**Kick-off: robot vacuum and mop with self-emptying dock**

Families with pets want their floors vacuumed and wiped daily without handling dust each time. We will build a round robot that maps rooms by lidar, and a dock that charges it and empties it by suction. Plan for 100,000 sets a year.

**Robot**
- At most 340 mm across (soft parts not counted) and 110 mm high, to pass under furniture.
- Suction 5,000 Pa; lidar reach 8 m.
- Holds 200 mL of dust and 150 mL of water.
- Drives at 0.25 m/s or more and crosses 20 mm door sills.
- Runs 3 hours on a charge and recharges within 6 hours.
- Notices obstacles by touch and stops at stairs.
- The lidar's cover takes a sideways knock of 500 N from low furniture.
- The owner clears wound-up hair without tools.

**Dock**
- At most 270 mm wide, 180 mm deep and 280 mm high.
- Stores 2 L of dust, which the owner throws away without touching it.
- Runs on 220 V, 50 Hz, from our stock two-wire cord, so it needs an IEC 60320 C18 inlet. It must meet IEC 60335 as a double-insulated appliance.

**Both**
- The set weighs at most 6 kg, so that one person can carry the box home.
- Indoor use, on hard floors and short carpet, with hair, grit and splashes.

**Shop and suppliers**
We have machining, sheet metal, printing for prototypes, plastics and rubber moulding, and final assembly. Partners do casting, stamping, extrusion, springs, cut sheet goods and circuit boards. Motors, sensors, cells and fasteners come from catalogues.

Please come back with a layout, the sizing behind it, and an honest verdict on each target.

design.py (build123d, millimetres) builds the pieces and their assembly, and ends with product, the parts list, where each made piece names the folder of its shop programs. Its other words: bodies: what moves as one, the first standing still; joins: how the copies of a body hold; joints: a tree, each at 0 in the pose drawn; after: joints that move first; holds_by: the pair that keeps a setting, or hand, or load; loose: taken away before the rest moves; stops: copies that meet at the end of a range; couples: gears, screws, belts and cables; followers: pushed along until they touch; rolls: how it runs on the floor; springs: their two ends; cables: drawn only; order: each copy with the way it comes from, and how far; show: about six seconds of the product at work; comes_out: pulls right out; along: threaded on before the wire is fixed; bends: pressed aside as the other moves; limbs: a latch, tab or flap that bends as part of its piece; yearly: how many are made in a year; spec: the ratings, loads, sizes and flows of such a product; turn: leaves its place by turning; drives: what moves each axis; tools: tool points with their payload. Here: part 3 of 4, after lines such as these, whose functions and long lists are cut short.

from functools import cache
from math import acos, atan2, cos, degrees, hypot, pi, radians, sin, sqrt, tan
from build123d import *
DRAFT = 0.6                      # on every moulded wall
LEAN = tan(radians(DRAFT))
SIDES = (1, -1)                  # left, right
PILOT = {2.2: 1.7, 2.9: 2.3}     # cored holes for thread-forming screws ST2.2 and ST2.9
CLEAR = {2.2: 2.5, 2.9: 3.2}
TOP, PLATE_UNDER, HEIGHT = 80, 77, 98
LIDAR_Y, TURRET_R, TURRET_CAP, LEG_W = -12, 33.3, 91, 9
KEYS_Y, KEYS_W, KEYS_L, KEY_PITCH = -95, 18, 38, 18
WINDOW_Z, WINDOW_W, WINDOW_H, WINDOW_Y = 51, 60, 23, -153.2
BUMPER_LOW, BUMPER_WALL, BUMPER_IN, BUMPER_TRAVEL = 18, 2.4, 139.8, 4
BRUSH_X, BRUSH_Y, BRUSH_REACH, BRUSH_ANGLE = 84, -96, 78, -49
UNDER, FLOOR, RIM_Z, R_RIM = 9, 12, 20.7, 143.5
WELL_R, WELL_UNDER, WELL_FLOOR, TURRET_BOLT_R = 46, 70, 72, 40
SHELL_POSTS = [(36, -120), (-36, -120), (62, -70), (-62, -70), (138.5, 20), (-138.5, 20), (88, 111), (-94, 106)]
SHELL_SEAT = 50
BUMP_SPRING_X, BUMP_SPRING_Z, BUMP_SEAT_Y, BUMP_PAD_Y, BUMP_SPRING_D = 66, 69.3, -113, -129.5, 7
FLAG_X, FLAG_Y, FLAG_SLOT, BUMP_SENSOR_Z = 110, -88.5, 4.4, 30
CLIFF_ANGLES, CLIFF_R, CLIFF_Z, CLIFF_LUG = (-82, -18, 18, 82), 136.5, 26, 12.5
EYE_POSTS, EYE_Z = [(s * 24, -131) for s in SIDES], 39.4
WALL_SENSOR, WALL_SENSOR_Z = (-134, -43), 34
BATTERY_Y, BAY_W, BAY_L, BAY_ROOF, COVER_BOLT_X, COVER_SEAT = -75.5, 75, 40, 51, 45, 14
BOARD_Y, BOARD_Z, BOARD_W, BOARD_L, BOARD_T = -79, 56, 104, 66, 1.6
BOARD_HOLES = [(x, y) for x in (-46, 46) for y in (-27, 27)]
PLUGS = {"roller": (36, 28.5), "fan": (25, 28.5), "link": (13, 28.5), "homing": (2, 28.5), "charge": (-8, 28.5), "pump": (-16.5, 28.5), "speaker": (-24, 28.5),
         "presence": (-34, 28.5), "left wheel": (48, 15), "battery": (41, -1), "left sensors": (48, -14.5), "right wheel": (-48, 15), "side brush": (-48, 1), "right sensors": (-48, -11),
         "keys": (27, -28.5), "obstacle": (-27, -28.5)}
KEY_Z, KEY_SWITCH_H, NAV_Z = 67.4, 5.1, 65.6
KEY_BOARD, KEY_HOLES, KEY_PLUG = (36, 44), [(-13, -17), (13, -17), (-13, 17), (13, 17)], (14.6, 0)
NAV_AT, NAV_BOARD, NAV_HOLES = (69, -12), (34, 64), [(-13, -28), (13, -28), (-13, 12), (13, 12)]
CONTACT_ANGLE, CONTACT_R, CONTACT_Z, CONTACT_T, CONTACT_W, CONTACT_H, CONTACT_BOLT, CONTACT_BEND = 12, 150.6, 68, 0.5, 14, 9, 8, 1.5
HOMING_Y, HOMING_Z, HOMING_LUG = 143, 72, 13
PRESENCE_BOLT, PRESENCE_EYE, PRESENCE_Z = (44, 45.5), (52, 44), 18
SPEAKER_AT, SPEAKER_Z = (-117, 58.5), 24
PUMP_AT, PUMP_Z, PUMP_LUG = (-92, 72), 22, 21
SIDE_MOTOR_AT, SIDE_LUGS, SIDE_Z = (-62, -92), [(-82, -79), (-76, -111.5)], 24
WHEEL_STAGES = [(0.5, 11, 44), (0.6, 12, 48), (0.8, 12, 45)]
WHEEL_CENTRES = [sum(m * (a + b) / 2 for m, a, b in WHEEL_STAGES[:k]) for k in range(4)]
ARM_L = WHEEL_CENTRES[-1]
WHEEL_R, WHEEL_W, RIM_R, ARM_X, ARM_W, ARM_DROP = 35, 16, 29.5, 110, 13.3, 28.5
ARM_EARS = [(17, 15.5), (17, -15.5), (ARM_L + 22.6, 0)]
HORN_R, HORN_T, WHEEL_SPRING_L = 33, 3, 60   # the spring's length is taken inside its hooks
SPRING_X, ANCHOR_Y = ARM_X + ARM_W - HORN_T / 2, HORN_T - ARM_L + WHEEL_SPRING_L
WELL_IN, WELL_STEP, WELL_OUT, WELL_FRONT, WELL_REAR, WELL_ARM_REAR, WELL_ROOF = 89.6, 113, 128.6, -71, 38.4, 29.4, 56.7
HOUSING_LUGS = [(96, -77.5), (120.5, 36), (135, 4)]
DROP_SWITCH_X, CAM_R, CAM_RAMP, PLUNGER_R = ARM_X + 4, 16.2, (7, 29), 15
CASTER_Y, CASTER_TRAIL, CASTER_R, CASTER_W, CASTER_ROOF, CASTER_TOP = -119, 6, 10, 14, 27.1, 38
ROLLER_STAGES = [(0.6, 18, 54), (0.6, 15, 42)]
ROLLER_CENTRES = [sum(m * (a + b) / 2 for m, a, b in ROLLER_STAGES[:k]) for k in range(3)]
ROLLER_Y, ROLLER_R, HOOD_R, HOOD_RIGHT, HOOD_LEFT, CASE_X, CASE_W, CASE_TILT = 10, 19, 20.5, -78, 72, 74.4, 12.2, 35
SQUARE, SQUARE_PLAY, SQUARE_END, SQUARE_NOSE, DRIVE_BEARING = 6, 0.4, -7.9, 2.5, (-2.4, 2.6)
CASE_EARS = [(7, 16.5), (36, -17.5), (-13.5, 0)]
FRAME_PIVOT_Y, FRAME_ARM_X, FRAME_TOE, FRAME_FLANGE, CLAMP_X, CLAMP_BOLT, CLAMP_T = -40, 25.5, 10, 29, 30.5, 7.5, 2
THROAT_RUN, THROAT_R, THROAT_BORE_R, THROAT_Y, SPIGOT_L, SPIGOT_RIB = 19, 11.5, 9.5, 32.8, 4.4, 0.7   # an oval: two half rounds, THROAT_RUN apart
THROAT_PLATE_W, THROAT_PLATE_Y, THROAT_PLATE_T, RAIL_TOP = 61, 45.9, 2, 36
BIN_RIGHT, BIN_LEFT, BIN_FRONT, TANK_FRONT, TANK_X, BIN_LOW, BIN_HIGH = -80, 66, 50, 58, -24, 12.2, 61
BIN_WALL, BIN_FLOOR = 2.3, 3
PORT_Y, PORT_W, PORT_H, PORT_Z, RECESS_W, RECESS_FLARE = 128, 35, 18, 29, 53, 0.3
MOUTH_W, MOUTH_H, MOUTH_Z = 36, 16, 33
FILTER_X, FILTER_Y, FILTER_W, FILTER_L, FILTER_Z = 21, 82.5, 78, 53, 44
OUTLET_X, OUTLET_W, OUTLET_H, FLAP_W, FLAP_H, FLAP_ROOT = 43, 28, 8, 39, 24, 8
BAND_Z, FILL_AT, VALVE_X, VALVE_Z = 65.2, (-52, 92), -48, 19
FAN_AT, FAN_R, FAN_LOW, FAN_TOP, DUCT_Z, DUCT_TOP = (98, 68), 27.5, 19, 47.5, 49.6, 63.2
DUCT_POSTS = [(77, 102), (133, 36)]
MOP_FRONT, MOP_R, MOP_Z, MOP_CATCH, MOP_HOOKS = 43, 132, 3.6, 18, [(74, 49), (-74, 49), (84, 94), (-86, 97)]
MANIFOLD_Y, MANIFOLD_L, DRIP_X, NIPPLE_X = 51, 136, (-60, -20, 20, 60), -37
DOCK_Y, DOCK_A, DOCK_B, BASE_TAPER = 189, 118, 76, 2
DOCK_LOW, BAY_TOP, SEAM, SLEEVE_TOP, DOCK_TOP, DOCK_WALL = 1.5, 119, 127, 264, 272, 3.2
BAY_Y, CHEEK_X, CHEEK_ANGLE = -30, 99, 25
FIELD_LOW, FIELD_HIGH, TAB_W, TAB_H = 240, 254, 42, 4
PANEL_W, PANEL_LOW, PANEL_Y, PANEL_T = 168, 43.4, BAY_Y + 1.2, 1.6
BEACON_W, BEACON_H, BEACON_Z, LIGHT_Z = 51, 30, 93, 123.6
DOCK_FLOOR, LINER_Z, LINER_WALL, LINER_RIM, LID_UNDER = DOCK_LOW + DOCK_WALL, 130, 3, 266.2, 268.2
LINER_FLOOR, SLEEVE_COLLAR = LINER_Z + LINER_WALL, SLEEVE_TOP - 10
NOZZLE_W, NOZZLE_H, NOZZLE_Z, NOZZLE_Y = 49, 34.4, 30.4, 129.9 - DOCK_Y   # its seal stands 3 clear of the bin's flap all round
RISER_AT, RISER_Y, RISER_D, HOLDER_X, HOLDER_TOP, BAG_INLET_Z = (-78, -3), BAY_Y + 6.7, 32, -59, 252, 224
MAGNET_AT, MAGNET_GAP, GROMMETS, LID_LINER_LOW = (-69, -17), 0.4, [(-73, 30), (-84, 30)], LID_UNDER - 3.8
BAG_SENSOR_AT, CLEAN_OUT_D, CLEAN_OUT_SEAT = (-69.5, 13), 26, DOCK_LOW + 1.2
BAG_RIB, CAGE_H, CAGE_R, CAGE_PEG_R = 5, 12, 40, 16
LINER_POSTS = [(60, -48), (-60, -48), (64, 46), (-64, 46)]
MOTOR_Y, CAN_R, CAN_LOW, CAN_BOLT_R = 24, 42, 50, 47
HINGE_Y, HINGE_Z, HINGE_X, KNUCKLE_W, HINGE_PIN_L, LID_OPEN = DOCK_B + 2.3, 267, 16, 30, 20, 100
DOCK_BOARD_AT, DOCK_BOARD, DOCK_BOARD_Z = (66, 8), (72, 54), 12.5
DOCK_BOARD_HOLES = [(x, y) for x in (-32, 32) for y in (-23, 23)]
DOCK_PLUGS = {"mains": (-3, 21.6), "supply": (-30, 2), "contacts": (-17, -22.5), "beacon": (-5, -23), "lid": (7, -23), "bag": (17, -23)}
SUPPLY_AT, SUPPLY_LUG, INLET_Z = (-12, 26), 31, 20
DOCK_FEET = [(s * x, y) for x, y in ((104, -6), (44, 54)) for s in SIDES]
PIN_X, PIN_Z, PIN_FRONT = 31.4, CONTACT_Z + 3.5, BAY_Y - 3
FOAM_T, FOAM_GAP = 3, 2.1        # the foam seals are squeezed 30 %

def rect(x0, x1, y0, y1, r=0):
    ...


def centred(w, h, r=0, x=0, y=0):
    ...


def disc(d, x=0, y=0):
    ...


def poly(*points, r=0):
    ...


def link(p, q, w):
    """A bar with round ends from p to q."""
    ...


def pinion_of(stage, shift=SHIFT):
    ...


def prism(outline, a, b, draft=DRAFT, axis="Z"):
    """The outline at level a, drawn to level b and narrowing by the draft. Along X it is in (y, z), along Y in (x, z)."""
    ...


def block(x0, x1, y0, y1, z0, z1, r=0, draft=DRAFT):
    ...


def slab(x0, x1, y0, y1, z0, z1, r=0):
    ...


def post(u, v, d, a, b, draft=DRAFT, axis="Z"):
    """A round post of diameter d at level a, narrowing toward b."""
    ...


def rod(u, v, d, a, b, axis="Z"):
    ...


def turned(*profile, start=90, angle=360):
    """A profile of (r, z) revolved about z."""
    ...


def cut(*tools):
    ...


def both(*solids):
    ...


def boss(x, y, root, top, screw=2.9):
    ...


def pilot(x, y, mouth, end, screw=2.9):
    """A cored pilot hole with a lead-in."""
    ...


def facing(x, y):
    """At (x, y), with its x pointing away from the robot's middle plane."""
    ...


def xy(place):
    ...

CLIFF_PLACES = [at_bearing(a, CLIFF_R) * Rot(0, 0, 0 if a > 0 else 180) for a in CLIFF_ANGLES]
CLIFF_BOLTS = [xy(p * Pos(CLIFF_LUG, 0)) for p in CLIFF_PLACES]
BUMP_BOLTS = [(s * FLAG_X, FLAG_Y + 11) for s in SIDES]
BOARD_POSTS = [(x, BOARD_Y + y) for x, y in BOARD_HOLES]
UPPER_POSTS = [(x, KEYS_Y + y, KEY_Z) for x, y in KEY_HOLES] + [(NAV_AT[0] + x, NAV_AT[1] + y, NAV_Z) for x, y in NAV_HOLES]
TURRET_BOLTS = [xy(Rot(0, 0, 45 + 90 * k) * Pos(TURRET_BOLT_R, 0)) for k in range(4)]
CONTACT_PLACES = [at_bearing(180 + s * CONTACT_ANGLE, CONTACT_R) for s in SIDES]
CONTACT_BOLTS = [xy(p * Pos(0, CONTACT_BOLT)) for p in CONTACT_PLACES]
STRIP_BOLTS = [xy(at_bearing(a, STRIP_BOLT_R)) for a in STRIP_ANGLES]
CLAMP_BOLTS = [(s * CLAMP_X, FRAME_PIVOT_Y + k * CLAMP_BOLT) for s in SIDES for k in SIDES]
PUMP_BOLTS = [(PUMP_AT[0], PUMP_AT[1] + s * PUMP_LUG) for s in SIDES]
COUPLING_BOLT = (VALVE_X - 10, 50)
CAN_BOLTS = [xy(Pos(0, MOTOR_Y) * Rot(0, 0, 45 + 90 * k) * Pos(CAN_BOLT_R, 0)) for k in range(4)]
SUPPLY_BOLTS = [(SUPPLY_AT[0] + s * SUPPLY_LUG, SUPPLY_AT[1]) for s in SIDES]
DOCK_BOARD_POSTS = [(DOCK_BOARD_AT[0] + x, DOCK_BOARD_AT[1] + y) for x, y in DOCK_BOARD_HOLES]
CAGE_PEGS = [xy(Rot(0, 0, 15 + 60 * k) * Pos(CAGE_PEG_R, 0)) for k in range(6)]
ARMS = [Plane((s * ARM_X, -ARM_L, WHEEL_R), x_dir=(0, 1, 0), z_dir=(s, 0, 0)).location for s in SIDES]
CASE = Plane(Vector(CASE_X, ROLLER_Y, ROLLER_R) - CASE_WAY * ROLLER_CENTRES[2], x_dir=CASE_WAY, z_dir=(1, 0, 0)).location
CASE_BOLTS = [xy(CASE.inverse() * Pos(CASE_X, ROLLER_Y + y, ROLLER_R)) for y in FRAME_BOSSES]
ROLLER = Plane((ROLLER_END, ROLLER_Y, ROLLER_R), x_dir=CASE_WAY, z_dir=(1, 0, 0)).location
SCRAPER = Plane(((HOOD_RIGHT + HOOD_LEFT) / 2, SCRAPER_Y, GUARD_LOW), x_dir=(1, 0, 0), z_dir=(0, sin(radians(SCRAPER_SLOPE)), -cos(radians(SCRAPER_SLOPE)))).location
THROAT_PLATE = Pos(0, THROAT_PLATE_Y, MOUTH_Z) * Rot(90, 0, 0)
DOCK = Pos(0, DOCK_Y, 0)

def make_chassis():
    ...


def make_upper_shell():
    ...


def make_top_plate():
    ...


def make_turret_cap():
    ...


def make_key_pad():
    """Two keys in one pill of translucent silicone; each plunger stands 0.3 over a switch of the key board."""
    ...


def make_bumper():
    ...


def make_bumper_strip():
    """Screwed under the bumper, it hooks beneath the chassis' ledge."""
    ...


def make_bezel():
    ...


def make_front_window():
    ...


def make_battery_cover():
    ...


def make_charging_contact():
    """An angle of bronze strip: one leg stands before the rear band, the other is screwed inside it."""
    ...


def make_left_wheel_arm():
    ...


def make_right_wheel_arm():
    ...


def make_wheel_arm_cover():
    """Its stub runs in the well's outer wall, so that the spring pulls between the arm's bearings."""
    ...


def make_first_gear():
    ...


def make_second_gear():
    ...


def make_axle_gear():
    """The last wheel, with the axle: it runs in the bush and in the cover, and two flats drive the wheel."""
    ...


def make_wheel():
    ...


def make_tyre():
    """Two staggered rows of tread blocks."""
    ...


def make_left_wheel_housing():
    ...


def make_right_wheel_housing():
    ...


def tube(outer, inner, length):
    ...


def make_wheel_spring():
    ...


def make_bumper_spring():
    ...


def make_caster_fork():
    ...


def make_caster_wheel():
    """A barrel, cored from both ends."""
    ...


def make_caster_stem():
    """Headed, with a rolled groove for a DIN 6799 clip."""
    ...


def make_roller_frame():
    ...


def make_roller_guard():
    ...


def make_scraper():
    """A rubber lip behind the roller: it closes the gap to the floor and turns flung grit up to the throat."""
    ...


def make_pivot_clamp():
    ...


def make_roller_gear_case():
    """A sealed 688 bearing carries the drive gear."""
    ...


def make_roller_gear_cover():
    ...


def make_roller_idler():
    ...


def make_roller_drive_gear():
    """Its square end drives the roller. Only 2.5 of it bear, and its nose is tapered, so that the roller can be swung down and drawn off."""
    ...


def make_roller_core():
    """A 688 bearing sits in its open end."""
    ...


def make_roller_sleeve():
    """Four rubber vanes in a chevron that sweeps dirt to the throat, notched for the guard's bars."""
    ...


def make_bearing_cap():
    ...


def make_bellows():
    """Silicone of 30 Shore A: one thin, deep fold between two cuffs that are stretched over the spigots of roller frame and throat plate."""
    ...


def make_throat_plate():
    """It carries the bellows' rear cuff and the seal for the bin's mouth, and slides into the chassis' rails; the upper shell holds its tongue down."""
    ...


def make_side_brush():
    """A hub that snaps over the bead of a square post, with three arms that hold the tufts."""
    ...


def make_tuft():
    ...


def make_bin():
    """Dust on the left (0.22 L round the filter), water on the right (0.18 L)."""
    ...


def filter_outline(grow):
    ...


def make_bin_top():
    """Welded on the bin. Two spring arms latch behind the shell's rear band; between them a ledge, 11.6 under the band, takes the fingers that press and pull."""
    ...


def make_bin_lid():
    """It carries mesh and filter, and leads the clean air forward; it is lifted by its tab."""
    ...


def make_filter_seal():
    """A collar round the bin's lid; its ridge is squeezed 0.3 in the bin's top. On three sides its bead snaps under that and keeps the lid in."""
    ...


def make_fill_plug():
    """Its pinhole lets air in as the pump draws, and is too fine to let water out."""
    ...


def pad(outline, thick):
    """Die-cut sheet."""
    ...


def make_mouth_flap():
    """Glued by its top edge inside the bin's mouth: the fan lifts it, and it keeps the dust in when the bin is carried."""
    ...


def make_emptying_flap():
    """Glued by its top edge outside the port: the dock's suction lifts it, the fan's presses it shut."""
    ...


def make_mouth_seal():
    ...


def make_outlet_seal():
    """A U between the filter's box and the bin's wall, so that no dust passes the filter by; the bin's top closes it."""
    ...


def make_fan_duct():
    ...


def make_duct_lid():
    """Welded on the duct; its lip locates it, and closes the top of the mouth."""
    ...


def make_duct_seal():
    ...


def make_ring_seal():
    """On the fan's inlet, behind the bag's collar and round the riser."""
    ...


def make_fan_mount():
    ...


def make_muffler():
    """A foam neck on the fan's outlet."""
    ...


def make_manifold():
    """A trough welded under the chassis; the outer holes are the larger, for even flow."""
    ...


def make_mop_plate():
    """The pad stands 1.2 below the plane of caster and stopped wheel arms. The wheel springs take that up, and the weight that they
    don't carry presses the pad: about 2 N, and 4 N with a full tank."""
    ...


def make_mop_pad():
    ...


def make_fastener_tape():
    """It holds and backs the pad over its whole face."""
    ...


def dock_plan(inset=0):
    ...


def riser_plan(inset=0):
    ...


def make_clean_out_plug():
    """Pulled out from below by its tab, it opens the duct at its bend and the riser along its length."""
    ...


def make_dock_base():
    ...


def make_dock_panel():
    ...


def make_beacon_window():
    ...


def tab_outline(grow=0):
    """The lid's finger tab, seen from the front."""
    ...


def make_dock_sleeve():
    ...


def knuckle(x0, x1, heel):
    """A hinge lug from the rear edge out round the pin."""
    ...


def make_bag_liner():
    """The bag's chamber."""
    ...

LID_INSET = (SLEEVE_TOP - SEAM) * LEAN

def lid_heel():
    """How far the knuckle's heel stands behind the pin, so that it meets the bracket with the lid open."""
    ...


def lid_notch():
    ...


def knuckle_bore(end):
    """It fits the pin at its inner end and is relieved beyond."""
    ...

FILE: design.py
def make_dock_lid():
    low = SLEEVE_TOP + 0.3
    with BuildPart() as part:
        add(prism(dock_plan(LID_INSET - 0.1), low, DOCK_TOP))
        fillet(part.edges().group_by(Axis.Z)[-1], 0.8)
        cut(prism(dock_plan(LID_INSET + 2.4), DOCK_TOP + 0.1, DOCK_TOP - 0.3, 0))
        add(prism(tab_outline(), -90, -60, 0, "Y") & prism(dock_plan(LID_INSET - 0.1), low, low - TAB_H) & block(-30, 30, -90, -DOCK_B + 3, low, low - TAB_H))
        add(both(knuckle(HINGE_X, HINGE_X + KNUCKLE_W, lid_heel())))
        cut(prism(dock_plan(LID_INSET + 2), low, LID_UNDER))
        cut(lid_notch(), *both(knuckle_bore(HINGE_X + KNUCKLE_W + 1)))
        cut(*both(*[block(HINGE_X + x, HINGE_X + x + 6.6, HINGE_Y - 5, HINGE_Y - 2.6, low, LID_UNDER) for x in (12, 21)]))   # cores the knuckles out
        add(post(HOLDER_X - 16, RISER_AT[1], 4, DOCK_TOP - 2, HOLDER_TOP + 10))   # presses the interlock switch
    return part.part


def make_lid_liner():
    """The lid's inner skin, ribbed and welded to it."""
    low, high = LID_LINER_LOW, LID_LINER_LOW + 2.5
    with BuildPart() as part:
        add(prism(dock_plan(9.6), low, LID_UNDER))
        cut(prism(dock_plan(11.6), LID_UNDER, high, 0))
        add([slab(x - 0.8, x + 0.8, -56, 56, high, LID_UNDER) for x in (-54, -18, 18, 54)] + [rod(*MAGNET_AT, 11, high, LID_UNDER)])
        cut(rod(HOLDER_X - 16, RISER_AT[1], 4.4, low, LID_UNDER), rod(*MAGNET_AT, 8.1, low, low + 2))
    return part.part


LIP_TIP, LIP_ROOT, LIP_SLOPE = LINER_RIM - 0.4, LID_UNDER - 0.8, 64


def lip_cone(inset):
    return prism(dock_plan(inset), LIP_TIP, LIP_ROOT, LIP_SLOPE)


def make_lid_seal():
    """A thin lip, bent 0.4 on the liner's rim; it points outward, so that the suction presses it on."""
    rise = (LIP_ROOT - LIP_TIP) * tan(radians(LIP_SLOPE))
    with BuildPart() as part:
        add([lip_cone(4.3), prism(dock_plan(4.3 + rise), LIP_ROOT, LID_UNDER, 0)])
        cut(lip_cone(6.3), prism(dock_plan(6.3 + rise), LIP_ROOT, LID_UNDER, 0))
    return part.part


RISER_ROOF = NOZZLE_Z + NOZZLE_H / 2 + 1


def riser_body(inset=0):
    return prism(riser_plan(inset), DOCK_FLOOR, RISER_ROOF - inset) + post(*RISER_AT, RISER_D - 2 * inset, RISER_ROOF - 3, LINER_Z + 8)


def riser_mouth():
    return prism(centred(NOZZLE_W - 4, NOZZLE_H - 4.4, 2, 0, NOZZLE_Z), RISER_Y - 30, RISER_Y + 4, 0, "Y")


def riser_land():
    """The seat of the riser's seal, parallel to the housing's front wall; its -y points to the wall."""
    return Pos(0, BAY_Y + DOCK_WALL + (SEAM - NOZZLE_Z) * LEAN + FOAM_GAP, NOZZLE_Z) * Rot(DRAFT, 0, 0)


def make_riser():
    """From the nozzle along the floor and up to the bag."""
    with BuildPart() as part:
        add([riser_body(), riser_land() * prism(centred(NOZZLE_W + 2.2, NOZZLE_H + 1.2, 4), 0, 2.2, 0, "Y")])
        cut(riser_body(2), riser_mouth())
    return part.part


def make_nozzle_seal():
    return pad(centred(NOZZLE_W + 2.2, NOZZLE_H + 1.8, 4) - centred(NOZZLE_W - 4, NOZZLE_H - 4.4, 2), FOAM_T)


def holder_body(inset=0):
    x, y = RISER_AT
    return block(x - 18 + inset, HOLDER_X - inset, y - 24 + inset, y + 24 - inset, LINER_FLOOR, HOLDER_TOP - inset, 5 - inset)


def rail_pockets():
    y = RISER_AT[1]
    return [block(HOLDER_X + 0.1, HOLDER_X + 4.8, y + s * 18, y + s * 24.4, LINER_FLOOR - 1, BAG_INLET_Z - 28) for s in SIDES]


def make_bag_holder():
    """A tower over the riser, with two rails for the bag's collar and a post for the lid's magnet."""
    y, floor = RISER_AT[1], LINER_FLOOR
    with BuildPart() as part:
        add([holder_body(), *[block(HOLDER_X - 4, HOLDER_X + 7, y + s * 19.8, y + s * 26.8, floor, HOLDER_TOP - 4) for s in SIDES]])
        top = LID_LINER_LOW - MAGNET_GAP
        add(post(*MAGNET_AT, 11.2, HOLDER_TOP - 0.5, top))
        cut(post(*MAGNET_AT, 7, HOLDER_TOP - 3, top - 4), rod(*MAGNET_AT, 8.1, top - 2, top))
        cut(holder_body(2), block(HOLDER_X - 0.6, HOLDER_X + 3.95, y - 23.6, y + 23.6, HOLDER_TOP, BAG_INLET_Z - 26), rod(y, BAG_INLET_Z, 30, HOLDER_X - 5, HOLDER_X + 1, "X"))
        cut(*rail_pockets())
        bolts = [(HOLDER_X - 22, y), BAG_SENSOR_AT]   # lid switch, bag sensor
        add([boss(*p, HOLDER_TOP - 0.5, HOLDER_TOP + 6.5, 2.2) for p in bolts])
        cut(*[pilot(*p, HOLDER_TOP + 6.5, HOLDER_TOP - 0.2, 2.2) for p in bolts])
    return part.part


def make_motor_can():
    """The muffler round the dock's motor."""
    floor = CAN_LOW + 2
    with BuildPart() as part:
        add([post(0, MOTOR_Y, 2 * CAN_R, LINER_Z, CAN_LOW), *[boss(x, y, LINER_Z - 1, LINER_Z - 10) for x, y in CAN_BOLTS]])
        add([prism(link(p, (p[0] * 0.85, MOTOR_Y + (p[1] - MOTOR_Y) * 0.85), 8), LINER_Z, LINER_Z - 2, 0) for p in CAN_BOLTS])
        cut(post(0, MOTOR_Y, 2 * CAN_R - 4, LINER_Z, floor), *[pilot(x, y, LINER_Z, LINER_Z - 9) for x, y in CAN_BOLTS])
        add(post(0, MOTOR_Y, 30, floor - 0.5, floor + 6) - post(0, MOTOR_Y, 26, floor + 6, floor - 0.5))
        cut(*[rod(*xy(Pos(0, MOTOR_Y) * Rot(0, 0, 30 * k) * Pos(28, 0)), 10, CAN_LOW - 1, floor + 1) for k in range(12)])
    return part.part


def make_upper_motor_cup():
    with BuildPart() as part:
        bead = [(30, LINER_Z), (30.5, LINER_Z + 0.7), (32.5, LINER_Z + 0.7), (33, LINER_Z)]   # squeezed against the liner
        add(turned((27, LINER_Z), *bead, (39.9, LINER_Z), (39.9, LINER_Z - 13), (36.7, LINER_Z - 13), (36.7, LINER_Z - 4), (27, LINER_Z - 4)))
    return part.part


def make_lower_motor_cup():
    with BuildPart() as part:
        add(turned((4, CAN_LOW + 2), (13, CAN_LOW + 2), (13, CAN_LOW + 11), (9.7, CAN_LOW + 11), (9.7, CAN_LOW + 5), (4, CAN_LOW + 5)))
    return part.part


def make_motor_filter():
    return pad(disc(61) - [disc(5, *p) for p in CAGE_PEGS], 5)


# ================================================================ boards

def board(size, holes, d):
    with BuildPart() as part:
        with BuildSketch():
            RectangleRounded(*size, 2)
            with Locations(*holes):
                Circle(d / 2, mode=Mode.SUBTRACT)
        extrude(amount=BOARD_T)
    return part.part


def make_main_board():
    return board((BOARD_W, BOARD_L), BOARD_HOLES, 3.2)


def make_navigation_board():
    return board(NAV_BOARD, NAV_HOLES, 2.7)


def make_key_board():
    return board(KEY_BOARD, KEY_HOLES, 2.7)


def make_dock_board():
    return board(DOCK_BOARD, DOCK_BOARD_HOLES, 3.2)


# ================================================================ bought parts

def unit(solids, holes=()):
    with BuildPart() as part:
        add(list(solids))
        if holes:
            cut(*holes)
    return part.part


def make_screw(d, length, head, high, point):
    """A pan head with a cross recess; point is the diameter at the tip."""
    run = 0.8 * d if point < d / 2 else (d - point) / 2
    return unit([turned((0, -length), (point / 2, -length), (d / 2, run - length), (d / 2, 0), (head / 2, 0), (head / 2, 0.55 * high), (0.32 * head, high), (0, high))],
                [slab(-w, w, -h, h, 0.45 * high, high) for w, h in ((0.22 * head, 0.06 * head), (0.06 * head, 0.22 * head))])


def make_pin(length):
    """ISO 2338, 2 mm."""
    return unit([turned((0, 0), (0.8, 0), (1, 0.2), (1, length - 0.2), (0.8, length), (0, length))])


def make_knurled_pin(length, knurl):
    """A 2 mm pin with a straight knurl at its lower end."""
    return unit([make_pin(length), *[Rot(0, 0, 30 * k) * prism(poly((0.9, -0.2), (1.04, 0), (0.9, 0.2)), 0.3, knurl, 0) for k in range(12)]])


def make_clip():
    """DIN 6799, 3.2."""
    return unit([rod(0, 0, 7, 0, 0.6)], [rod(0, 0, 3.2, 0, 1), slab(-1.35, 1.35, 0, 5, 0, 1)])


def make_motor(d, length, nose, screw, tail):
    """A brushed motor's can behind z = 0, with its pilot and two tapped holes 17 apart; the tail is the end bell or the encoder's board."""
    return unit([rod(0, 0, d, -length, 0), rod(0, 0, nose, 0, 1.6), rod(0, 0, d - 3, -length - tail, -length)],
                [rod(0, 0, d - 5, 2 - length, -4.5), rod(0, 0, 2.4, -length - tail + 1, 2), *[rod(0, s * 8.5, screw, -4, 0) for s in SIDES]])


def make_armature(d, length, shaft, pinion, z0, z1):
    """With the brass pinion that the motor is sold with."""
    return unit([rod(0, 0, d - 6, 2.2 - length, -4.7), rod(0, 0, shaft, -length, z1), prism(pinion, z0, z1, 0)])


def make_side_motor():
    """The output's axis is the origin."""
    motor, lugs = (SIDE_MOTOR_AT[0] + BRUSH_X, SIDE_MOTOR_AT[1] - BRUSH_Y), [(x + BRUSH_X, y - BRUSH_Y) for x, y in SIDE_LUGS]
    return unit([prism(link((0, 0), motor, 22), RIM_Z + 1, SIDE_Z + 10, 0), rod(*motor, 21, SIDE_Z + 10, SIDE_Z + 30), rod(0, 0, 12, UNDER + 0.5, SIDE_Z),
                 *[prism(link(p, (p[0] / 2, p[1] / 2), 7), SIDE_Z, SIDE_Z + 2, 0) for p in lugs]],
                [rod(0, 0, 7.2, 0, SIDE_Z), rod(0, 0, 17, SIDE_Z, SIDE_Z + 4.4), *[rod(*p, CLEAR[2.9], 0, 40) for p in lugs]])


def make_side_output():
    return unit([rod(0, 0, 16, SIDE_Z + 0.1, SIDE_Z + 4.2), rod(0, 0, 7, 8.4, SIDE_Z + 1), slab(-2.5, 2.5, -2.5, 2.5, 4.5, 9), block(-2.9, 2.9, -2.9, 2.9, 5, 4, 0, 25)])


def make_lidar():
    z = WELL_UNDER
    return unit([rod(0, 0, 66, z - 10, z), prism(link((0, 0), (-46, 0), 26), z - 7, z, 0), rod(-46, 0, 24, z - 20, z - 7), *[prism(link(p, (p[0] * 0.7, p[1] * 0.7), 7), z - 8, z, 0) for p in TURRET_BOLTS]],
                [rod(0, 0, 20.2, z - 3, z), rod(0, 0, 30.4, z - 7.4, z - 3), *[rod(*p, PILOT[2.2], z - 7, z) for p in TURRET_BOLTS]])


def make_lidar_rotor():
    z = WELL_UNDER
    return unit([rod(0, 0, 30, z - 7.3, z - 3.1), rod(0, 0, 20, z - 4, z + 1), turned((0, z + 0.5), (28, z + 0.5), (28, HEIGHT - 5), (26.5, HEIGHT - 3.5), (0, HEIGHT - 3.5))],
                [rod(-12, 86, 6, 20, 30, "Y"), rod(10, 86, 9, 20, 30, "Y")])


def make_fan():
    low, top = 26, FAN_TOP
    return unit([rod(0, 0, 2 * FAN_R, low, top), rod(0, 0, 30, FAN_LOW, low), slab(0, 29, -25, -6, low, top)],
                [rod(0, 0, 2 * FAN_R - 4, low + 6, top - 2), slab(0, 30, -23, -8, low + 6, top - 2), rod(0, 0, 28, top - 3, top), rod(0, 0, 8.2, FAN_LOW + 5, low + 7), rod(0, 0, 22, FAN_LOW + 1.5, FAN_LOW + 5)])


def impeller(d, z0, z1):
    blades = [Rot(0, 0, 40 * k) * Pos(0.25 * d, 0) * Rot(0, 0, 40) * slab(0, 0.27 * d, -0.4, 0.4, z0, z1) for k in range(9)]
    return [rod(0, 0, d, z0, z0 + 1.2), rod(0, 0, d, z1 - 1, z1) - rod(0, 0, 0.55 * d, z0, z1), *blades]


def make_fan_rotor():
    """At 36000 rpm its tips run at 92 m/s; half of their 10 kPa is the rated suction."""
    return unit([*impeller(49, 33, FAN_TOP - 3), rod(0, 0, 8, FAN_LOW + 4, 34), rod(0, 0, 21, FAN_LOW + 1.6, FAN_LOW + 4.9)])


def make_dock_motor():
    low, top = CAN_LOW + 5, LINER_Z - 4
    return unit([rod(0, 0, 74, top - 24, top), rod(0, 0, 60, low + 7, top - 24), rod(0, 0, 20, low, low + 7)],
                [rod(0, 0, 70, top - 18, top - 1.5), rod(0, 0, 34, top - 3, top), rod(0, 0, 31, low + 10, top - 27), rod(0, 0, 8.2, low + 2, top - 10),
                 *[Rot(0, 0, 60 * k) * slab(31, 35, -7, 7, top - 25, top - 17) for k in range(6)]])


def make_dock_rotor():
    low, top = CAN_LOW + 5, LINER_Z - 4
    return unit([*impeller(64, top - 15, top - 3), rod(0, 0, 30, low + 10.1, top - 27.1), rod(0, 0, 8, low + 2.2, top - 14)])


def make_battery():
    """Four 18650 cells, two by two, in a sleeve."""
    return unit([prism(centred(38, BAY_ROOF - FLOOR - 0.1, 9, 0, (BAY_ROOF - FLOOR - 0.1) / 2), -36.5, 36.5, 0, "X")])


def make_battery_connector():
    """It sits in the bay's window; its sprung blades bear on the pack's pads, so that the pack drops out with the cover."""
    return unit([slab(30.2, 41.6, -3.8, 3.8, BAY_ROOF - 0.1, BAY_ROOF + 2.4), slab(36.8, 41.6, -3.8, 3.8, BAY_ROOF - 6, BAY_ROOF)])


def make_cliff_sensor():
    return unit([slab(-8, 8, -3.4, 3.4, RIM_Z, CLIFF_Z + 5, 1), slab(-5.8, 5.8, -2.3, 2.3, BUMPER_LOW + 0.5, RIM_Z, 1), prism(link((0, 0), (CLIFF_LUG, 0), 5.6), CLIFF_Z + 2, CLIFF_Z + 3.6, 0)],
                [rod(CLIFF_LUG, 0, CLEAR[2.2], 0, 40)])


def make_bump_sensor():
    """A slotted light barrier; the bumper's flag enters from -y and breaks the beam after 1.2."""
    return unit([slab(-4.5, 4.5, -1, 7.5, -4, 5), prism(link((0, 7), (0, 11), 5.6), 0, 1.6, 0)], [slab(-FLAG_SLOT / 2, FLAG_SLOT / 2, -2, 5.2, -5, 6), rod(0, 11, CLEAR[2.2], -1, 3)])


def make_obstacle_sensor():
    y, z = EYE_POSTS[0][1], WINDOW_Z
    return unit([slab(-20, 20, y - 12, y + 3, EYE_Z, z + 10, 1), slab(-28, 28, y - 13, y - 5, z - 9, z + 10, 1), slab(-28, 28, y - 3.5, y + 3, EYE_Z, EYE_Z + 1.6, 2),
                 *[rod(x, z, d, y - 14.4, y - 12, "Y") for x, d in ((-20, 7), (0, 10), (20, 7))]], [rod(*p, CLEAR[2.2], 0, 60) for p in EYE_POSTS])


def make_wall_sensor():
    return unit([slab(-1, 4.6, -13, -5, -2, 10, 1), prism(link((0, 0), (1.5, -7), 5.6), 0, 1.6, 0)], [rod(0, 0, CLEAR[2.2], -1, 3)])


def make_presence_sensor():
    """One eye looks back at the bin, the other down through the floor at the mop plate."""
    x, y = PRESENCE_EYE
    return unit([slab(x - 4.8, x + 5, y - 3, BIN_FRONT - 1.6, FLOOR, PRESENCE_Z + 1.6, 1), prism(link(PRESENCE_BOLT, (x - 2, PRESENCE_BOLT[1]), 5.4), PRESENCE_Z, PRESENCE_Z + 1.6, 0)],
                [rod(*PRESENCE_BOLT, CLEAR[2.2], 0, 30)])


def make_bag_sensor():
    """It looks along +x at the bag's collar."""
    return unit([slab(3.2, 9.2, -5, 5, 0, 8.1, 1), prism(link((0, 0), (5, 0), 5), 6.5, 8.1, 0)], [rod(0, 0, CLEAR[2.2], 0, 9)])


def make_homing_receiver():
    return unit([slab(-9, 9, -3.5, 3.5, CONTACT_Z - 1.4, HOMING_Z + 3.5, 1), prism(link((6, -1), (HOMING_LUG, -1), 5), CONTACT_Z - 1.4, CONTACT_Z, 0)], [rod(HOMING_LUG, -1, CLEAR[2.2], 60, 80)])


SWITCH_TRAVEL, SWITCH_PRESSED = 1.8, 1.2   # a plunger's whole way, and how far cam or lid press it; it switches at 0.7


def make_switch(way, pressed):
    """A microswitch with a lug; its plunger looks up (1) or down (-1)."""
    return unit([slab(-2.9, 2.9, -6.4, 6.4, 0, 6.5), prism(link((-3.8, 0), (-6, 0), 5), 6.5, 8.1, 0)],
                [rod(-6, 0, CLEAR[2.2], 0, 9), rod(0, 0, 2.1, 3, 3 + 6 * way), rod(0, 0, 3.6, 3 - way * (0.5 + SWITCH_TRAVEL - pressed), 3 + way * (0.5 + pressed))])


def make_plunger(tip):
    return unit([rod(0, 0, 3.4, 2.5, 3.5), rod(0, 0, 2, 3, tip)])


def make_speaker():
    return unit([turned((0, -5), (7, -5), (8, -2), (12, 0), (13.9, 0), (13.9, 2.6), (12, 2.6), (6, 1), (0, 1.6))])


def make_pump():
    return unit([rod(0, 0, 15, -16, 2, "Y"), rod(0, 0, 12, 2, 17, "Y"), prism(link((0, -PUMP_LUG), (0, PUMP_LUG), 6), 0, 1.6, 0), *[rod(s * 3, -11, 3, 0, 12) for s in SIDES]],
                [rod(0, s * PUMP_LUG, CLEAR[2.2], -1, 3) for s in SIDES])


def make_tank_valve():
    return unit([rod(0, 0, 6, 0, 6, "Y"), rod(0, 0, 9, -1.2, 0, "Y"), rod(0, 0, 4, -7, -1, "Y")], [rod(0, 0, 2, -8, 7, "Y")])


def make_water_coupling():
    return unit([slab(-5, 5, 46, 55.5, FLOOR - VALVE_Z, 5, 1), prism(link((0, 50), (-10, 50), 5.6), 0, 1.6, 0), rod(0, 48.5, 3.4, 4, 11)],
                [rod(0, 0, 4.1, 50, 56, "Y"), rod(0, 0, 2, 47.5, 51, "Y"), rod(0, 48.5, 1.8, 0, 11), rod(-10, 50, CLEAR[2.2], -1, 3)])


def make_filter():
    """Pleats in a frame whose foam edge is squeezed in the lid."""
    return unit([prism(filter_outline(0.35), FILTER_Z + 2, FILTER_Z + 10, 0)],
                [slab(FILTER_X + k - 1, FILTER_X + k + 1, FILTER_Y - 23, FILTER_Y + 23, FILTER_Z + 3, FILTER_Z + 11) for k in range(-32, 33, 4)])


def make_mesh():
    return unit([prism(filter_outline(0.25), FILTER_Z, FILTER_Z + 2, 0)], [slab(FILTER_X + k - 11, FILTER_X + k + 11, FILTER_Y - 23, FILTER_Y + 23, FILTER_Z - 1, FILTER_Z + 1.6) for k in (-24, 0, 24)])


def make_bag():
    y, low = RISER_AT[1], LINER_FLOOR + BAG_RIB
    drape = lambda t: rod(0, MOTOR_Y, 2 * (CAGE_R + 4 + t), LINER_FLOOR, LINER_FLOOR + CAGE_H + t)
    sack = lambda t: prism(dock_plan(10.5 + t) & rect(HOLDER_X + 8 + t, 130, -90, 90), low + t, SLEEVE_TOP - t, 0) - drape(t)
    collar = prism(centred(46, 63, 2, y, BAG_INLET_Z + 5.5), HOLDER_X + 1.2, HOLDER_X + 3.4, 0, "X")
    return unit([sack(0), collar, rod(y, BAG_INLET_Z, 34, HOLDER_X + 2, HOLDER_X + 8.5, "X")], [sack(1), rod(y, BAG_INLET_Z, 30, HOLDER_X, HOLDER_X + 10, "X")])


def make_contact_pin():
    a = radians(CONTACT_ANGLE)
    tip = (CONTACT_R + CONTACT_BEND + CONTACT_T + 2.5 - PIN_X * sin(a)) / cos(a) - DOCK_Y
    return unit([rod(0, 0, 7, PIN_FRONT, BAY_Y + 14, "Y"), rod(0, 0, 9, PIN_FRONT, PIN_FRONT + 1, "Y"), rod(0, 0, 5, tip, BAY_Y, "Y"), Pos(0, tip) * Rot(90, 0, 0) * Solid.make_sphere(2.5)])


def make_beacon():
    y = BAY_Y + DOCK_WALL + 0.8
    return unit([slab(-19, 19, y, y + 4.6, BEACON_Z - 9, BEACON_Z + 9, 1), slab(-5, 5, y + 2, y + 3.6, BEACON_Z, SEAM + 1.1), slab(-5, 5, BAY_Y - 8, y + 3.6, SEAM, SEAM + 1.1)],
                [rod(0, BAY_Y - 5, CLEAR[2.2], 100, 140)])


def make_led():
    return unit([turned((0, 0), (1.9, 0), (1.9, 1), (1.5, 1), (1.5, 3.7), (1.3, 4.4), (0.8, 4.95), (0, 5.16)), slab(-1.5, 1.5, -0.25, 0.25, -4, 0)])


def make_supply():
    return unit([slab(-26, 26, -14, 14, -6, 20, 2), prism(link((-SUPPLY_LUG, 0), (SUPPLY_LUG, 0), 8), 0, 2, 0)], [rod(s * SUPPLY_LUG, 0, CLEAR[2.9], -1, 3) for s in SIDES])


def make_inlet():
    """IEC 60320 C18, with two blades 14 apart; two barbs hold it in the wall."""
    barb = poly((13.5, -DOCK_WALL - 0.45), (14.3, -DOCK_WALL - 0.45), (13.5, -8))
    well = poly((-12.2, -8.2), (12.2, -8.2), (12.2, 3.5), (7.5, 8.2), (-7.5, 8.2), (-12.2, 3.5))
    return unit([prism(centred(27.2, 19.6, 2), -18, 0, 0, "Y"), prism(centred(30.5, 22.5, 2), 0, 3, 0, "Y"), *both(prism(barb, -4, 4, 0))],
                [prism(well, -14, 4, 0, "Y").cut(*[slab(s * 7 - 1, s * 7 + 1, -15, -2, -4, 0) for s in SIDES])])


def make_grommet():
    """It seals round a pair of wires; the suction draws its head against the liner."""
    return unit([turned((1.2, -1.5), (4.5, -1.5), (4.5, 0), (3.3, 0), (3.3, 4), (2.6, 5), (1.2, 5))])


def make_magnet():
    return unit([turned((0, 0), (3.85, 0), (4, 0.2), (4, 1.8), (3.85, 2), (0, 2))])


def make_foot():
    return unit([post(0, 0, 10, 0, -DOCK_LOW, 15)])


# ================================================================ assembly

def down(points, z, frame=Pos()):
    return [frame * Pos(x, y, z) for x, y in points]


def up(points, z, frame=Pos()):
    return [frame * Pos(x, y, z) * Rot(180, 0, 0) for x, y in points]


def mirrored(points):
    return [(s * x, y) for s in SIDES for x, y in points]


AXLES = [arm * Pos(ARM_L, 0) for arm in ARMS]
ROLLER_BEARINGS = [ROLLER, CASE * Pos(ROLLER_CENTRES[2], 0, DRIVE_BEARING[0])]
MOTOR_BOLTS = [(0, 8.5), (0, -8.5)]
SWITCHES = [facing(s * DROP_SWITCH_X, -ARM_L) * Pos(0, 0, WELL_ROOF + 2) for s in SIDES]
LID_SWITCH = DOCK * Pos(HOLDER_X - 16, RISER_AT[1], HOLDER_TOP)
SIDE_BRUSH = Pos(-BRUSH_X, BRUSH_Y) * Rot(0, 0, BRUSH_ANGLE)
UPRIGHT = Rot(90, 0, 0)          # a flat piece stood up, its top toward -y
MOUTH_FLAP = Pos(0, BIN_FRONT + BIN_WALL + (BIN_HIGH - MOUTH_Z - 2) * LEAN, MOUTH_Z + 2) * Rot(DRAFT - 90, 0, 0)
PORT_FLAP = Pos(0, PORT_Y - (BIN_HIGH - PORT_Z - 1.8) * LEAN, PORT_Z + 1.8) * Rot(-DRAFT - 90, 0, 0)
INLET = DOCK * Pos(0, DOCK_B - (SEAM - INLET_Z) * tan(radians(BASE_TAPER)), INLET_Z) * Rot(-BASE_TAPER, 0, 0)

SCREWS = {
    "Screw ST2.9x9.5": {
        "left wheel": up([(0, 0)], -14.6, AXLES[0]), "right wheel": up([(0, 0)], -14.6, AXLES[1]),
        "housings": down(mirrored(HOUSING_LUGS), WHEEL_R + 2), "side motor": down(SIDE_LUGS, SIDE_Z + 2), "board": down(BOARD_POSTS, BOARD_Z + BOARD_T),
        "duct": down(DUCT_POSTS, DUCT_Z + 2), "shell": up(SHELL_POSTS, SHELL_SEAT - 2),
        "dock floor": down(DOCK_BOARD_POSTS, DOCK_BOARD_Z + BOARD_T, DOCK) + down(SUPPLY_BOLTS, DOCK_BOARD_Z + 2, DOCK),
        "can": down(CAN_BOLTS, LINER_FLOOR, DOCK), "liner": down(LINER_POSTS, LINER_FLOOR, DOCK)},
    "Screw ST2.2x6.5": {
        "left cover": down(ARM_EARS, ARM_W, ARMS[0]), "right cover": down(ARM_EARS, ARM_W, ARMS[1]),
        "case": down(CASE_BOLTS, 2, CASE), "case cover": down(CASE_EARS, CASE_W, CASE), "clamps": down(CLAMP_BOLTS, ROLLER_R + CLAMP_T),
        "sensors": down(CLIFF_BOLTS, CLIFF_Z + 3.6) + down(BUMP_BOLTS, BUMP_SENSOR_Z + 1.6) + down(EYE_POSTS, EYE_Z + 1.6) + down([WALL_SENSOR], WALL_SENSOR_Z + 1.6)
        + down([PRESENCE_BOLT], PRESENCE_Z + 1.6),
        "water": down(PUMP_BOLTS, PUMP_Z + 1.6) + down([COUPLING_BOLT], VALVE_Z + 1.6), "switches": [p * Pos(-6, 0, 8.1) for p in SWITCHES],
        "upper": [up([(x, y)], z)[0] for x, y, z in UPPER_POSTS] + up(CONTACT_BOLTS, CONTACT_Z - CONTACT_T) + up([(HOMING_LUG, HOMING_Y - 1)], CONTACT_Z - 1.4),
        "strip": up(STRIP_BOLTS, BUMPER_LOW - 1.2), "battery": up(mirrored([(COVER_BOLT_X, BATTERY_Y)]), FLOOR + 0.2),
        "beacon": down([(0, BAY_Y - 5)], SEAM + 1.1, DOCK), "lid switch": [LID_SWITCH * Pos(-6, 0, 8.1)], "bag sensor": down([BAG_SENSOR_AT], HOLDER_TOP + 8.1, DOCK)},
    "Screw ST2.2x9.5": {"turret": down(TURRET_BOLTS, WELL_FLOOR + 2, Pos(0, LIDAR_Y))},
    "Screw M3x5": {"left motor": down(MOTOR_BOLTS, 2, ARMS[0]), "right motor": down(MOTOR_BOLTS, 2, ARMS[1])},
    "Screw M2.5x5": {"roller motor": down(MOTOR_BOLTS, 2, CASE)},
}


def screwed(size, screw):
    return [place * screw for places in SCREWS[size].values() for place in places]


def each(places, piece):
    return [place * piece for place in places]


if __name__ == "__main__":
    assembly = Compound(children=[
        Pos() * make_chassis(),  # Chassis-1
        Pos() * make_upper_shell(),  # Upper shell-1
        Pos() * make_top_plate(),  # Top plate-1
        Pos(0, LIDAR_Y) * make_turret_cap(),  # Turret cap-1
        Pos(0, KEYS_Y) * make_key_pad(),  # Key pad-1
        Pos() * make_bumper(),  # Bumper-1
        Pos() * make_bumper_strip(),  # Bumper strip-1
        Pos() * make_bezel(),  # Bezel-1
        Pos(0, WINDOW_Y + 1.4, WINDOW_Z) * UPRIGHT * make_front_window(),  # Front window-1
        *each([Pos(s * BUMP_SPRING_X, BUMP_SEAT_Y, BUMP_SPRING_Z) * UPRIGHT for s in SIDES], make_bumper_spring()),  # Bumper spring
        Pos() * make_battery_cover(),  # Battery cover-1
        Pos(0, BATTERY_Y, FLOOR) * make_battery(),  # Battery-1
        Pos(0, BATTERY_Y) * make_battery_connector(),  # Battery connector-1
        *each([p * Pos(0, 0, CONTACT_Z) for p in CONTACT_PLACES], make_charging_contact()),  # Charging contact
        ARMS[0] * make_left_wheel_arm(),  # Left wheel arm-1
        ARMS[1] * make_right_wheel_arm(),  # Right wheel arm-1
        *each(ARMS, make_wheel_arm_cover()),  # Wheel arm cover
        *each(ARMS, make_motor(24.4, 31, 7.8, 3, 6)),  # Wheel motor
        *each(ARMS, make_armature(24.4, 31, 2, pinion_of(WHEEL_STAGES[0]), 3, 7.3)),  # Wheel armature
        *each([arm * Pos(WHEEL_CENTRES[1], 0) for arm in ARMS], make_first_gear()),  # First gear
        *each([arm * Pos(WHEEL_CENTRES[2], 0) for arm in ARMS], make_second_gear()),  # Second gear
        *each(AXLES, make_axle_gear()),  # Axle gear
        *each([axle * Pos(0, 0, -7.85) for axle in AXLES], tube(12, 8, 10)),  # Wheel bush
        *each([arm * Pos(x, 0, 1) for arm in ARMS for x in WHEEL_CENTRES[1:3]], make_pin(14)),  # Gear pin
        *each(AXLES, make_wheel()),  # Wheel
        *each(AXLES, make_tyre()),  # Tyre
        Pos() * make_left_wheel_housing(),  # Left wheel housing-1
        Pos() * make_right_wheel_housing(),  # Right wheel housing-1
        *each([Pos(s * SPRING_X, ANCHOR_Y, WHEEL_R + HORN_R) * UPRIGHT for s in SIDES], make_wheel_spring()),  # Wheel spring
        *each(SWITCHES, make_switch(-1, 0)),  # Drop switch
        *each(SWITCHES, make_plunger(WHEEL_R + PLUNGER_R - WELL_ROOF - 2)),  # Drop switch plunger
        Pos(0, CASTER_Y) * make_caster_fork(),  # Caster fork-1
        Pos(0, CASTER_Y + CASTER_TRAIL, CASTER_R) * Rot(0, 90, 0) * make_caster_wheel(),  # Caster wheel-1
        Pos(-10, CASTER_Y + CASTER_TRAIL, CASTER_R) * Rot(0, 90, 0) * make_knurled_pin(20, 2.5),  # Caster axle-1
        Pos(0, CASTER_Y, 22) * make_caster_stem(),  # Caster stem-1
        Pos(0, CASTER_Y, CASTER_TOP + 0.12) * make_clip(),  # Caster clip-1
        Pos() * make_roller_frame(),  # Roller frame-1
        Pos() * make_roller_guard(),  # Roller guard-1
        SCRAPER * make_scraper(),  # Scraper-1
        *each([Pos(s * CLAMP_X, FRAME_PIVOT_Y, ROLLER_R) for s in SIDES], make_pivot_clamp()),  # Pivot clamp
        CASE * make_roller_gear_case(),  # Roller gear case-1
        CASE * make_roller_gear_cover(),  # Roller gear cover-1
        CASE * make_motor(27.7, 38, 12.2, 2.5, 2),  # Roller motor-1
        CASE * make_armature(27.7, 38, 2.3, pinion_of(ROLLER_STAGES[0], 0.2), 7.8, 12),  # Roller armature-1
        CASE * Pos(ROLLER_CENTRES[1], 0, 1.2) * make_pin(12),  # Idler pin-1
        CASE * Pos(ROLLER_CENTRES[1], 0) * make_roller_idler(),  # Roller idler-1
        CASE * Pos(ROLLER_CENTRES[2], 0) * make_roller_drive_gear(),  # Roller drive gear-1
        ROLLER * make_roller_core(),  # Roller core-1
        ROLLER * make_roller_sleeve(),  # Roller sleeve-1
        *each(ROLLER_BEARINGS, tube(16, 10.8, 5)),  # Roller bearing outer ring
        *each(ROLLER_BEARINGS, tube(10.6, 8, 5)),  # Roller bearing inner ring
        ROLLER * Rot(0, 0, CASE_TILT) * make_bearing_cap(),  # Bearing cap-1
        Pos(0, (THROAT_Y + THROAT_PLATE_Y) / 2, MOUTH_Z) * UPRIGHT * make_bellows(),  # Bellows-1
        THROAT_PLATE * make_throat_plate(),  # Throat plate-1
        THROAT_PLATE * Pos(0, 0, -THROAT_PLATE_T - FOAM_T) * make_mouth_seal(),  # Mouth seal-1
        Pos(-BRUSH_X, BRUSH_Y) * make_side_motor(),  # Side gearmotor-1
        SIDE_BRUSH * make_side_output(),  # Side gearmotor output-1
        SIDE_BRUSH * make_side_brush(),  # Side brush-1
        *each([SIDE_BRUSH * Rot(0, 0, 120 * k) for k in range(3)], make_tuft()),  # Tuft
        Pos(0, LIDAR_Y) * make_lidar(),  # Lidar-1
        Pos(0, LIDAR_Y) * make_lidar_rotor(),  # Lidar rotor-1
        Pos(*FAN_AT) * make_fan(),  # Fan-1
        Pos(*FAN_AT) * make_fan_rotor(),  # Fan rotor-1
        Pos(*FAN_AT) * make_fan_mount(),  # Fan mount-1
        Pos(*FAN_AT, FAN_TOP) * make_ring_seal(),  # Ring seal-1
        Pos() * make_fan_duct(),  # Fan duct-1
        Pos() * make_duct_lid(),  # Duct lid-1
        Pos(OUTLET_X, BIN_FRONT - FOAM_GAP, DUCT_Z) * Rot(DRAFT - 90, 0, 0) * Pos(0, -7.5) * make_duct_seal(),  # Duct seal-1
        Plane((FAN_AT[0] + 29, FAN_AT[1] - 15.5, FAN_TOP - 8.75), x_dir=(0, 1, 0), z_dir=(1, 0, 0)).location * make_muffler(),  # Muffler-1
        Pos() * make_bin(),  # Bin-1
        Pos() * make_bin_top(),  # Bin top-1
        Pos() * make_bin_lid(),  # Bin lid-1
        Pos() * make_filter_seal(),  # Filter seal-1
        Pos() * make_filter(),  # HEPA filter-1
        Pos() * make_mesh(),  # Mesh-1
        Pos(*FILL_AT, BIN_HIGH + 2) * make_fill_plug(),  # Fill plug-1
        MOUTH_FLAP * make_mouth_flap(),  # Mouth flap-1
        PORT_FLAP * make_emptying_flap(),  # Emptying flap-1
        Plane((OUTLET_X, BIN_FRONT + BIN_WALL, BIN_HIGH), x_dir=(-1, 0, 0), z_dir=(0, 1, LEAN)).location * make_outlet_seal(),  # Outlet seal-1
        Pos(VALVE_X, TANK_FRONT + (BIN_HIGH - VALVE_Z - 4.5) * LEAN, VALVE_Z) * make_tank_valve(),  # Tank valve-1
        Pos(VALVE_X, 0, VALVE_Z) * make_water_coupling(),  # Water coupling-1
        Pos(*PUMP_AT, PUMP_Z) * make_pump(),  # Pump-1
        Pos(0, MANIFOLD_Y) * make_manifold(),  # Manifold-1
        Pos() * make_mop_plate(),  # Mop plate-1
        Pos(0, 0, 1 + MOP_Z / 2) * make_fastener_tape(),  # Hook tape-1
        Pos(0, 0, 2) * make_fastener_tape(),  # Loop tape-1
        Pos() * make_mop_pad(),  # Mop pad-1
        Pos(0, BOARD_Y, BOARD_Z) * make_main_board(),  # Main board-1
        Pos(*NAV_AT, NAV_Z) * make_navigation_board(),  # Navigation board-1
        Pos(0, KEYS_Y, KEY_Z) * make_key_board(),  # Key board-1
        *each(CLIFF_PLACES, make_cliff_sensor()),  # Cliff sensor
        *each([Pos(s * FLAG_X, FLAG_Y, BUMP_SENSOR_Z) for s in SIDES], make_bump_sensor()),  # Bump sensor
        Pos() * make_obstacle_sensor(),  # Obstacle sensor-1
        Pos(*WALL_SENSOR, WALL_SENSOR_Z) * make_wall_sensor(),  # Wall sensor-1
        Pos() * make_presence_sensor(),  # Presence sensor-1
        Pos(0, HOMING_Y) * make_homing_receiver(),  # Homing receiver-1
        Pos(*SPEAKER_AT, SPEAKER_Z) * make_speaker(),  # Speaker-1
        DOCK * make_dock_base(),  # Dock base-1
        DOCK * Pos(0, PANEL_Y) * UPRIGHT * make_dock_panel(),  # Dock panel-1
        DOCK * Pos(0, PANEL_Y, BEACON_Z) * UPRIGHT * make_beacon_window(),  # Beacon window-1
        DOCK * make_dock_sleeve(),  # Dock sleeve-1
        DOCK * make_bag_liner(),  # Bag liner-1
        DOCK * make_dock_lid(),  # Dock lid-1
        DOCK * make_lid_liner(),  # Lid liner-1
        DOCK * make_lid_seal(),  # Lid seal-1
        *each([DOCK * Pos(*MAGNET_AT, z) for z in (LID_LINER_LOW, LID_LINER_LOW - MAGNET_GAP - 2)], make_magnet()),  # Magnet
        *each([DOCK * Pos(s * (HINGE_X - HINGE_PIN_L / 2), HINGE_Y, HINGE_Z) * Rot(0, s * 90, 0) for s in SIDES], make_knurled_pin(HINGE_PIN_L, 8)),  # Hinge pin
        DOCK * make_riser(),  # Riser-1
        DOCK * Pos(0, NOZZLE_Y, NOZZLE_Z) * UPRIGHT * make_nozzle_seal(),  # Nozzle seal-1
        DOCK * riser_land() * UPRIGHT * make_nozzle_seal(),  # Nozzle seal-2
        DOCK * Plane((HOLDER_X - (BAG_INLET_Z - LINER_FLOOR) * LEAN, RISER_AT[1], BAG_INLET_Z), x_dir=(0, 1, 0), z_dir=(1, 0, LEAN)).location * make_ring_seal(),  # Ring seal-2
        DOCK * Pos(*RISER_AT, LINER_Z - FOAM_T) * make_ring_seal(),  # Ring seal-3
        *each(down(GROMMETS, LINER_Z, DOCK), make_grommet()),  # Grommet
        DOCK * Pos(*RISER_AT) * make_clean_out_plug(),  # Clean-out plug-1
        DOCK * make_bag_holder(),  # Bag holder-1
        DOCK * make_bag(),  # Bag-1
        DOCK * make_motor_can(),  # Motor can-1
        DOCK * Pos(0, MOTOR_Y) * make_upper_motor_cup(),  # Upper motor cup-1
        DOCK * Pos(0, MOTOR_Y) * make_lower_motor_cup(),  # Lower motor cup-1
        DOCK * Pos(0, MOTOR_Y) * make_dock_motor(),  # Dock motor-1
        DOCK * Pos(0, MOTOR_Y) * make_dock_rotor(),  # Dock motor rotor-1
        DOCK * Pos(0, MOTOR_Y, LINER_FLOOR) * make_motor_filter(),  # Motor filter-1
        DOCK * Pos(*DOCK_BOARD_AT, DOCK_BOARD_Z) * make_dock_board(),  # Dock board-1
        DOCK * Pos(*SUPPLY_AT, DOCK_BOARD_Z) * make_supply(),  # Supply-1
        INLET * make_inlet(),  # Mains inlet-1
        *each([DOCK * Pos(s * PIN_X, 0, PIN_Z) for s in SIDES], make_contact_pin()),  # Contact pin
        DOCK * make_beacon(),  # Beacon-1
        DOCK * Pos(0, DOCK_WALL + 1.2 - DOCK_B, LIGHT_Z) * UPRIGHT * make_led(),  # Status light-1
        LID_SWITCH * make_switch(1, SWITCH_PRESSED),  # Lid switch-1
        LID_SWITCH * make_plunger(10),  # Lid switch plunger-1
        DOCK * Pos(*BAG_SENSOR_AT, HOLDER_TOP) * make_bag_sensor(),  # Bag sensor-1
        *each(down(DOCK_FEET, DOCK_LOW, DOCK), make_foot()),  # Foot
        *screwed("Screw ST2.9x9.5", make_screw(2.9, 9.5, 5.5, 2.4, 0.6)),  # Screw ST2.9x9.5
        *screwed("Screw ST2.2x6.5", make_screw(2.2, 6.5, 4.2, 1.8, 0.4)),  # Screw ST2.2x6.5
        *screwed("Screw ST2.2x9.5", make_screw(2.2, 9.5, 4.2, 1.8, 0.4)),  # Screw ST2.2x9.5
        *screwed("Screw M3x5", make_screw(3, 5, 5.6, 2.4, 2.3)),  # Screw M3x5
        *screwed("Screw M2.5x5", make_screw(2.5, 5, 5, 2.1, 1.9)),  # Screw M2.5x5
    ])


# ================================================================ product

def screws(*uses):
    """The names of the screws that have these uses."""
    return [f"{size}-{n}" for size, sets in SCREWS.items() for n, use in enumerate([u for u, places in sets.items() for _ in places], 1) if use in uses]


def copies(name, count):
    return [f"{name}-{n}" for n in range(1, count + 1)]


def made(material, finish, *names, **words):
    return {name: {"folder": name.lower().replace(" ", "_").replace("-", "_"), "material": material, "finish": finish, **words} for name in names}


def bought(name, finish, material, grams, **words):
    return {"bought": name, "finish": finish, "material": material, "grams": grams, **words}


def motor_threads(d, pitch):
    return [{"male": False, "d": d, "pitch": pitch, "from": [x, y, 0], "to": [x, y, -4]} for x, y in MOTOR_BOLTS]


def hinge(name, on, at, axis, **words):
    return {"name": name, "type": "hinge", "on": on, "moves": name, "at": list(at), "axis": list(axis), **words}


def put(names, way=None, travel=60, **words):
    step = {"put": [names] if isinstance(names, str) else list(names), **words}
    return {**step, "from": list(way), "travel": travel} if way else step


def lead(d, finish, body, *points, start=None, end=None, shift=0):
    """A cable through the points; a point that begins with a body's name lies on that body."""
    on = [p[0] if isinstance(p[0], str) else body for p in points]
    at = [Vector(*p[-3:]) + Vector(shift, shift + DOCK_Y * (body == "dock"), shift) for p in points]
    runs = [(q - p).normalized() for p, q in zip(at, at[1:])]
    ways = [Vector(start or runs[0]), *[(a + b).normalized() for a, b in zip(runs, runs[1:])], Vector(end or runs[-1])]
    return {"d": d, "finish": finish, "through": [[b, [round(v, 2) for v in p], [round(v, 3) for v in w]] for b, p, w in zip(on, at, ways)]}


def pair(d, colour, body, *points, **ends):
    """Supply with its signals, and return, side by side."""
    return [lead(d, f"{finish} rubber", body, *points, shift=s * 0.36 * d, **ends) for s, finish in zip(SIDES, (colour, "black"))]


def plug_at(board_at, plug, z):
    return board_at[0] + plug[0], board_at[1] + plug[1], z


def main_plug(plug):
    return plug_at((0, BOARD_Y), PLUGS[plug], BOARD_Z + BOARD_T + 4)


def dock_plug(plug, shift=0):
    return plug_at((DOCK_BOARD_AT[0] + shift, DOCK_BOARD_AT[1]), DOCK_PLUGS[plug], DOCK_BOARD_Z + BOARD_T + 4)


def plugged(plug, d, colour, *points, end=None):
    return pair(d, colour, "chassis", main_plug(plug), *points, start=UP, end=end)


UP, DOWN, LEFT, RIGHT, FRONT, REAR = (0, 0, 1), (0, 0, -1), (1, 0, 0), (-1, 0, 0), (0, -1, 0), (0, 1, 0)
HANDS = [(1, 1, "left", "Left"), (2, -1, "right", "Right")]   # copy number, side, names
BLACK, GLOSS, GREY, WHITE = "#1c1c1e plastic", "#0b0b0d plastic", "#3a3b3e plastic", "white plastic"
WHEEL_MOTOR = "370 brushed motor 12 V 6000 rpm, 3.5 mNm, stall 20 mNm, with Hall encoder and fitted brass pinion, module 0.5, 11 teeth"
ROLLER_MOTOR = "385 brushed motor 14.4 V 10000 rpm, 8 mNm, stall 38 mNm, with fitted brass pinion, module 0.6, 18 teeth"
SIDE_MOTOR = "geared brushed motor 12 V 1 W, 50:1, 160 rpm, with felt washer"
LIDAR = "triangulation lidar unit 5 V 2 W, 8 m, 2160 samples a second, with belt motor"
FAN = "brushless motor with centrifugal fan 14.4 V 22 W, 36000 rpm, 5000 Pa, with driver"
DOCK_MOTOR = "vacuum motor 220 V 600 W, 30000 rpm, with thermal cut-out"
TAPE = "hook-and-loop tape 100 mm, die-cut"
DROP_SWITCH, INTERLOCK = "plunger microswitch 30 V 0.1 A in a housing with a lug", "plunger microswitch 30 V 2 A in a housing with a lug"
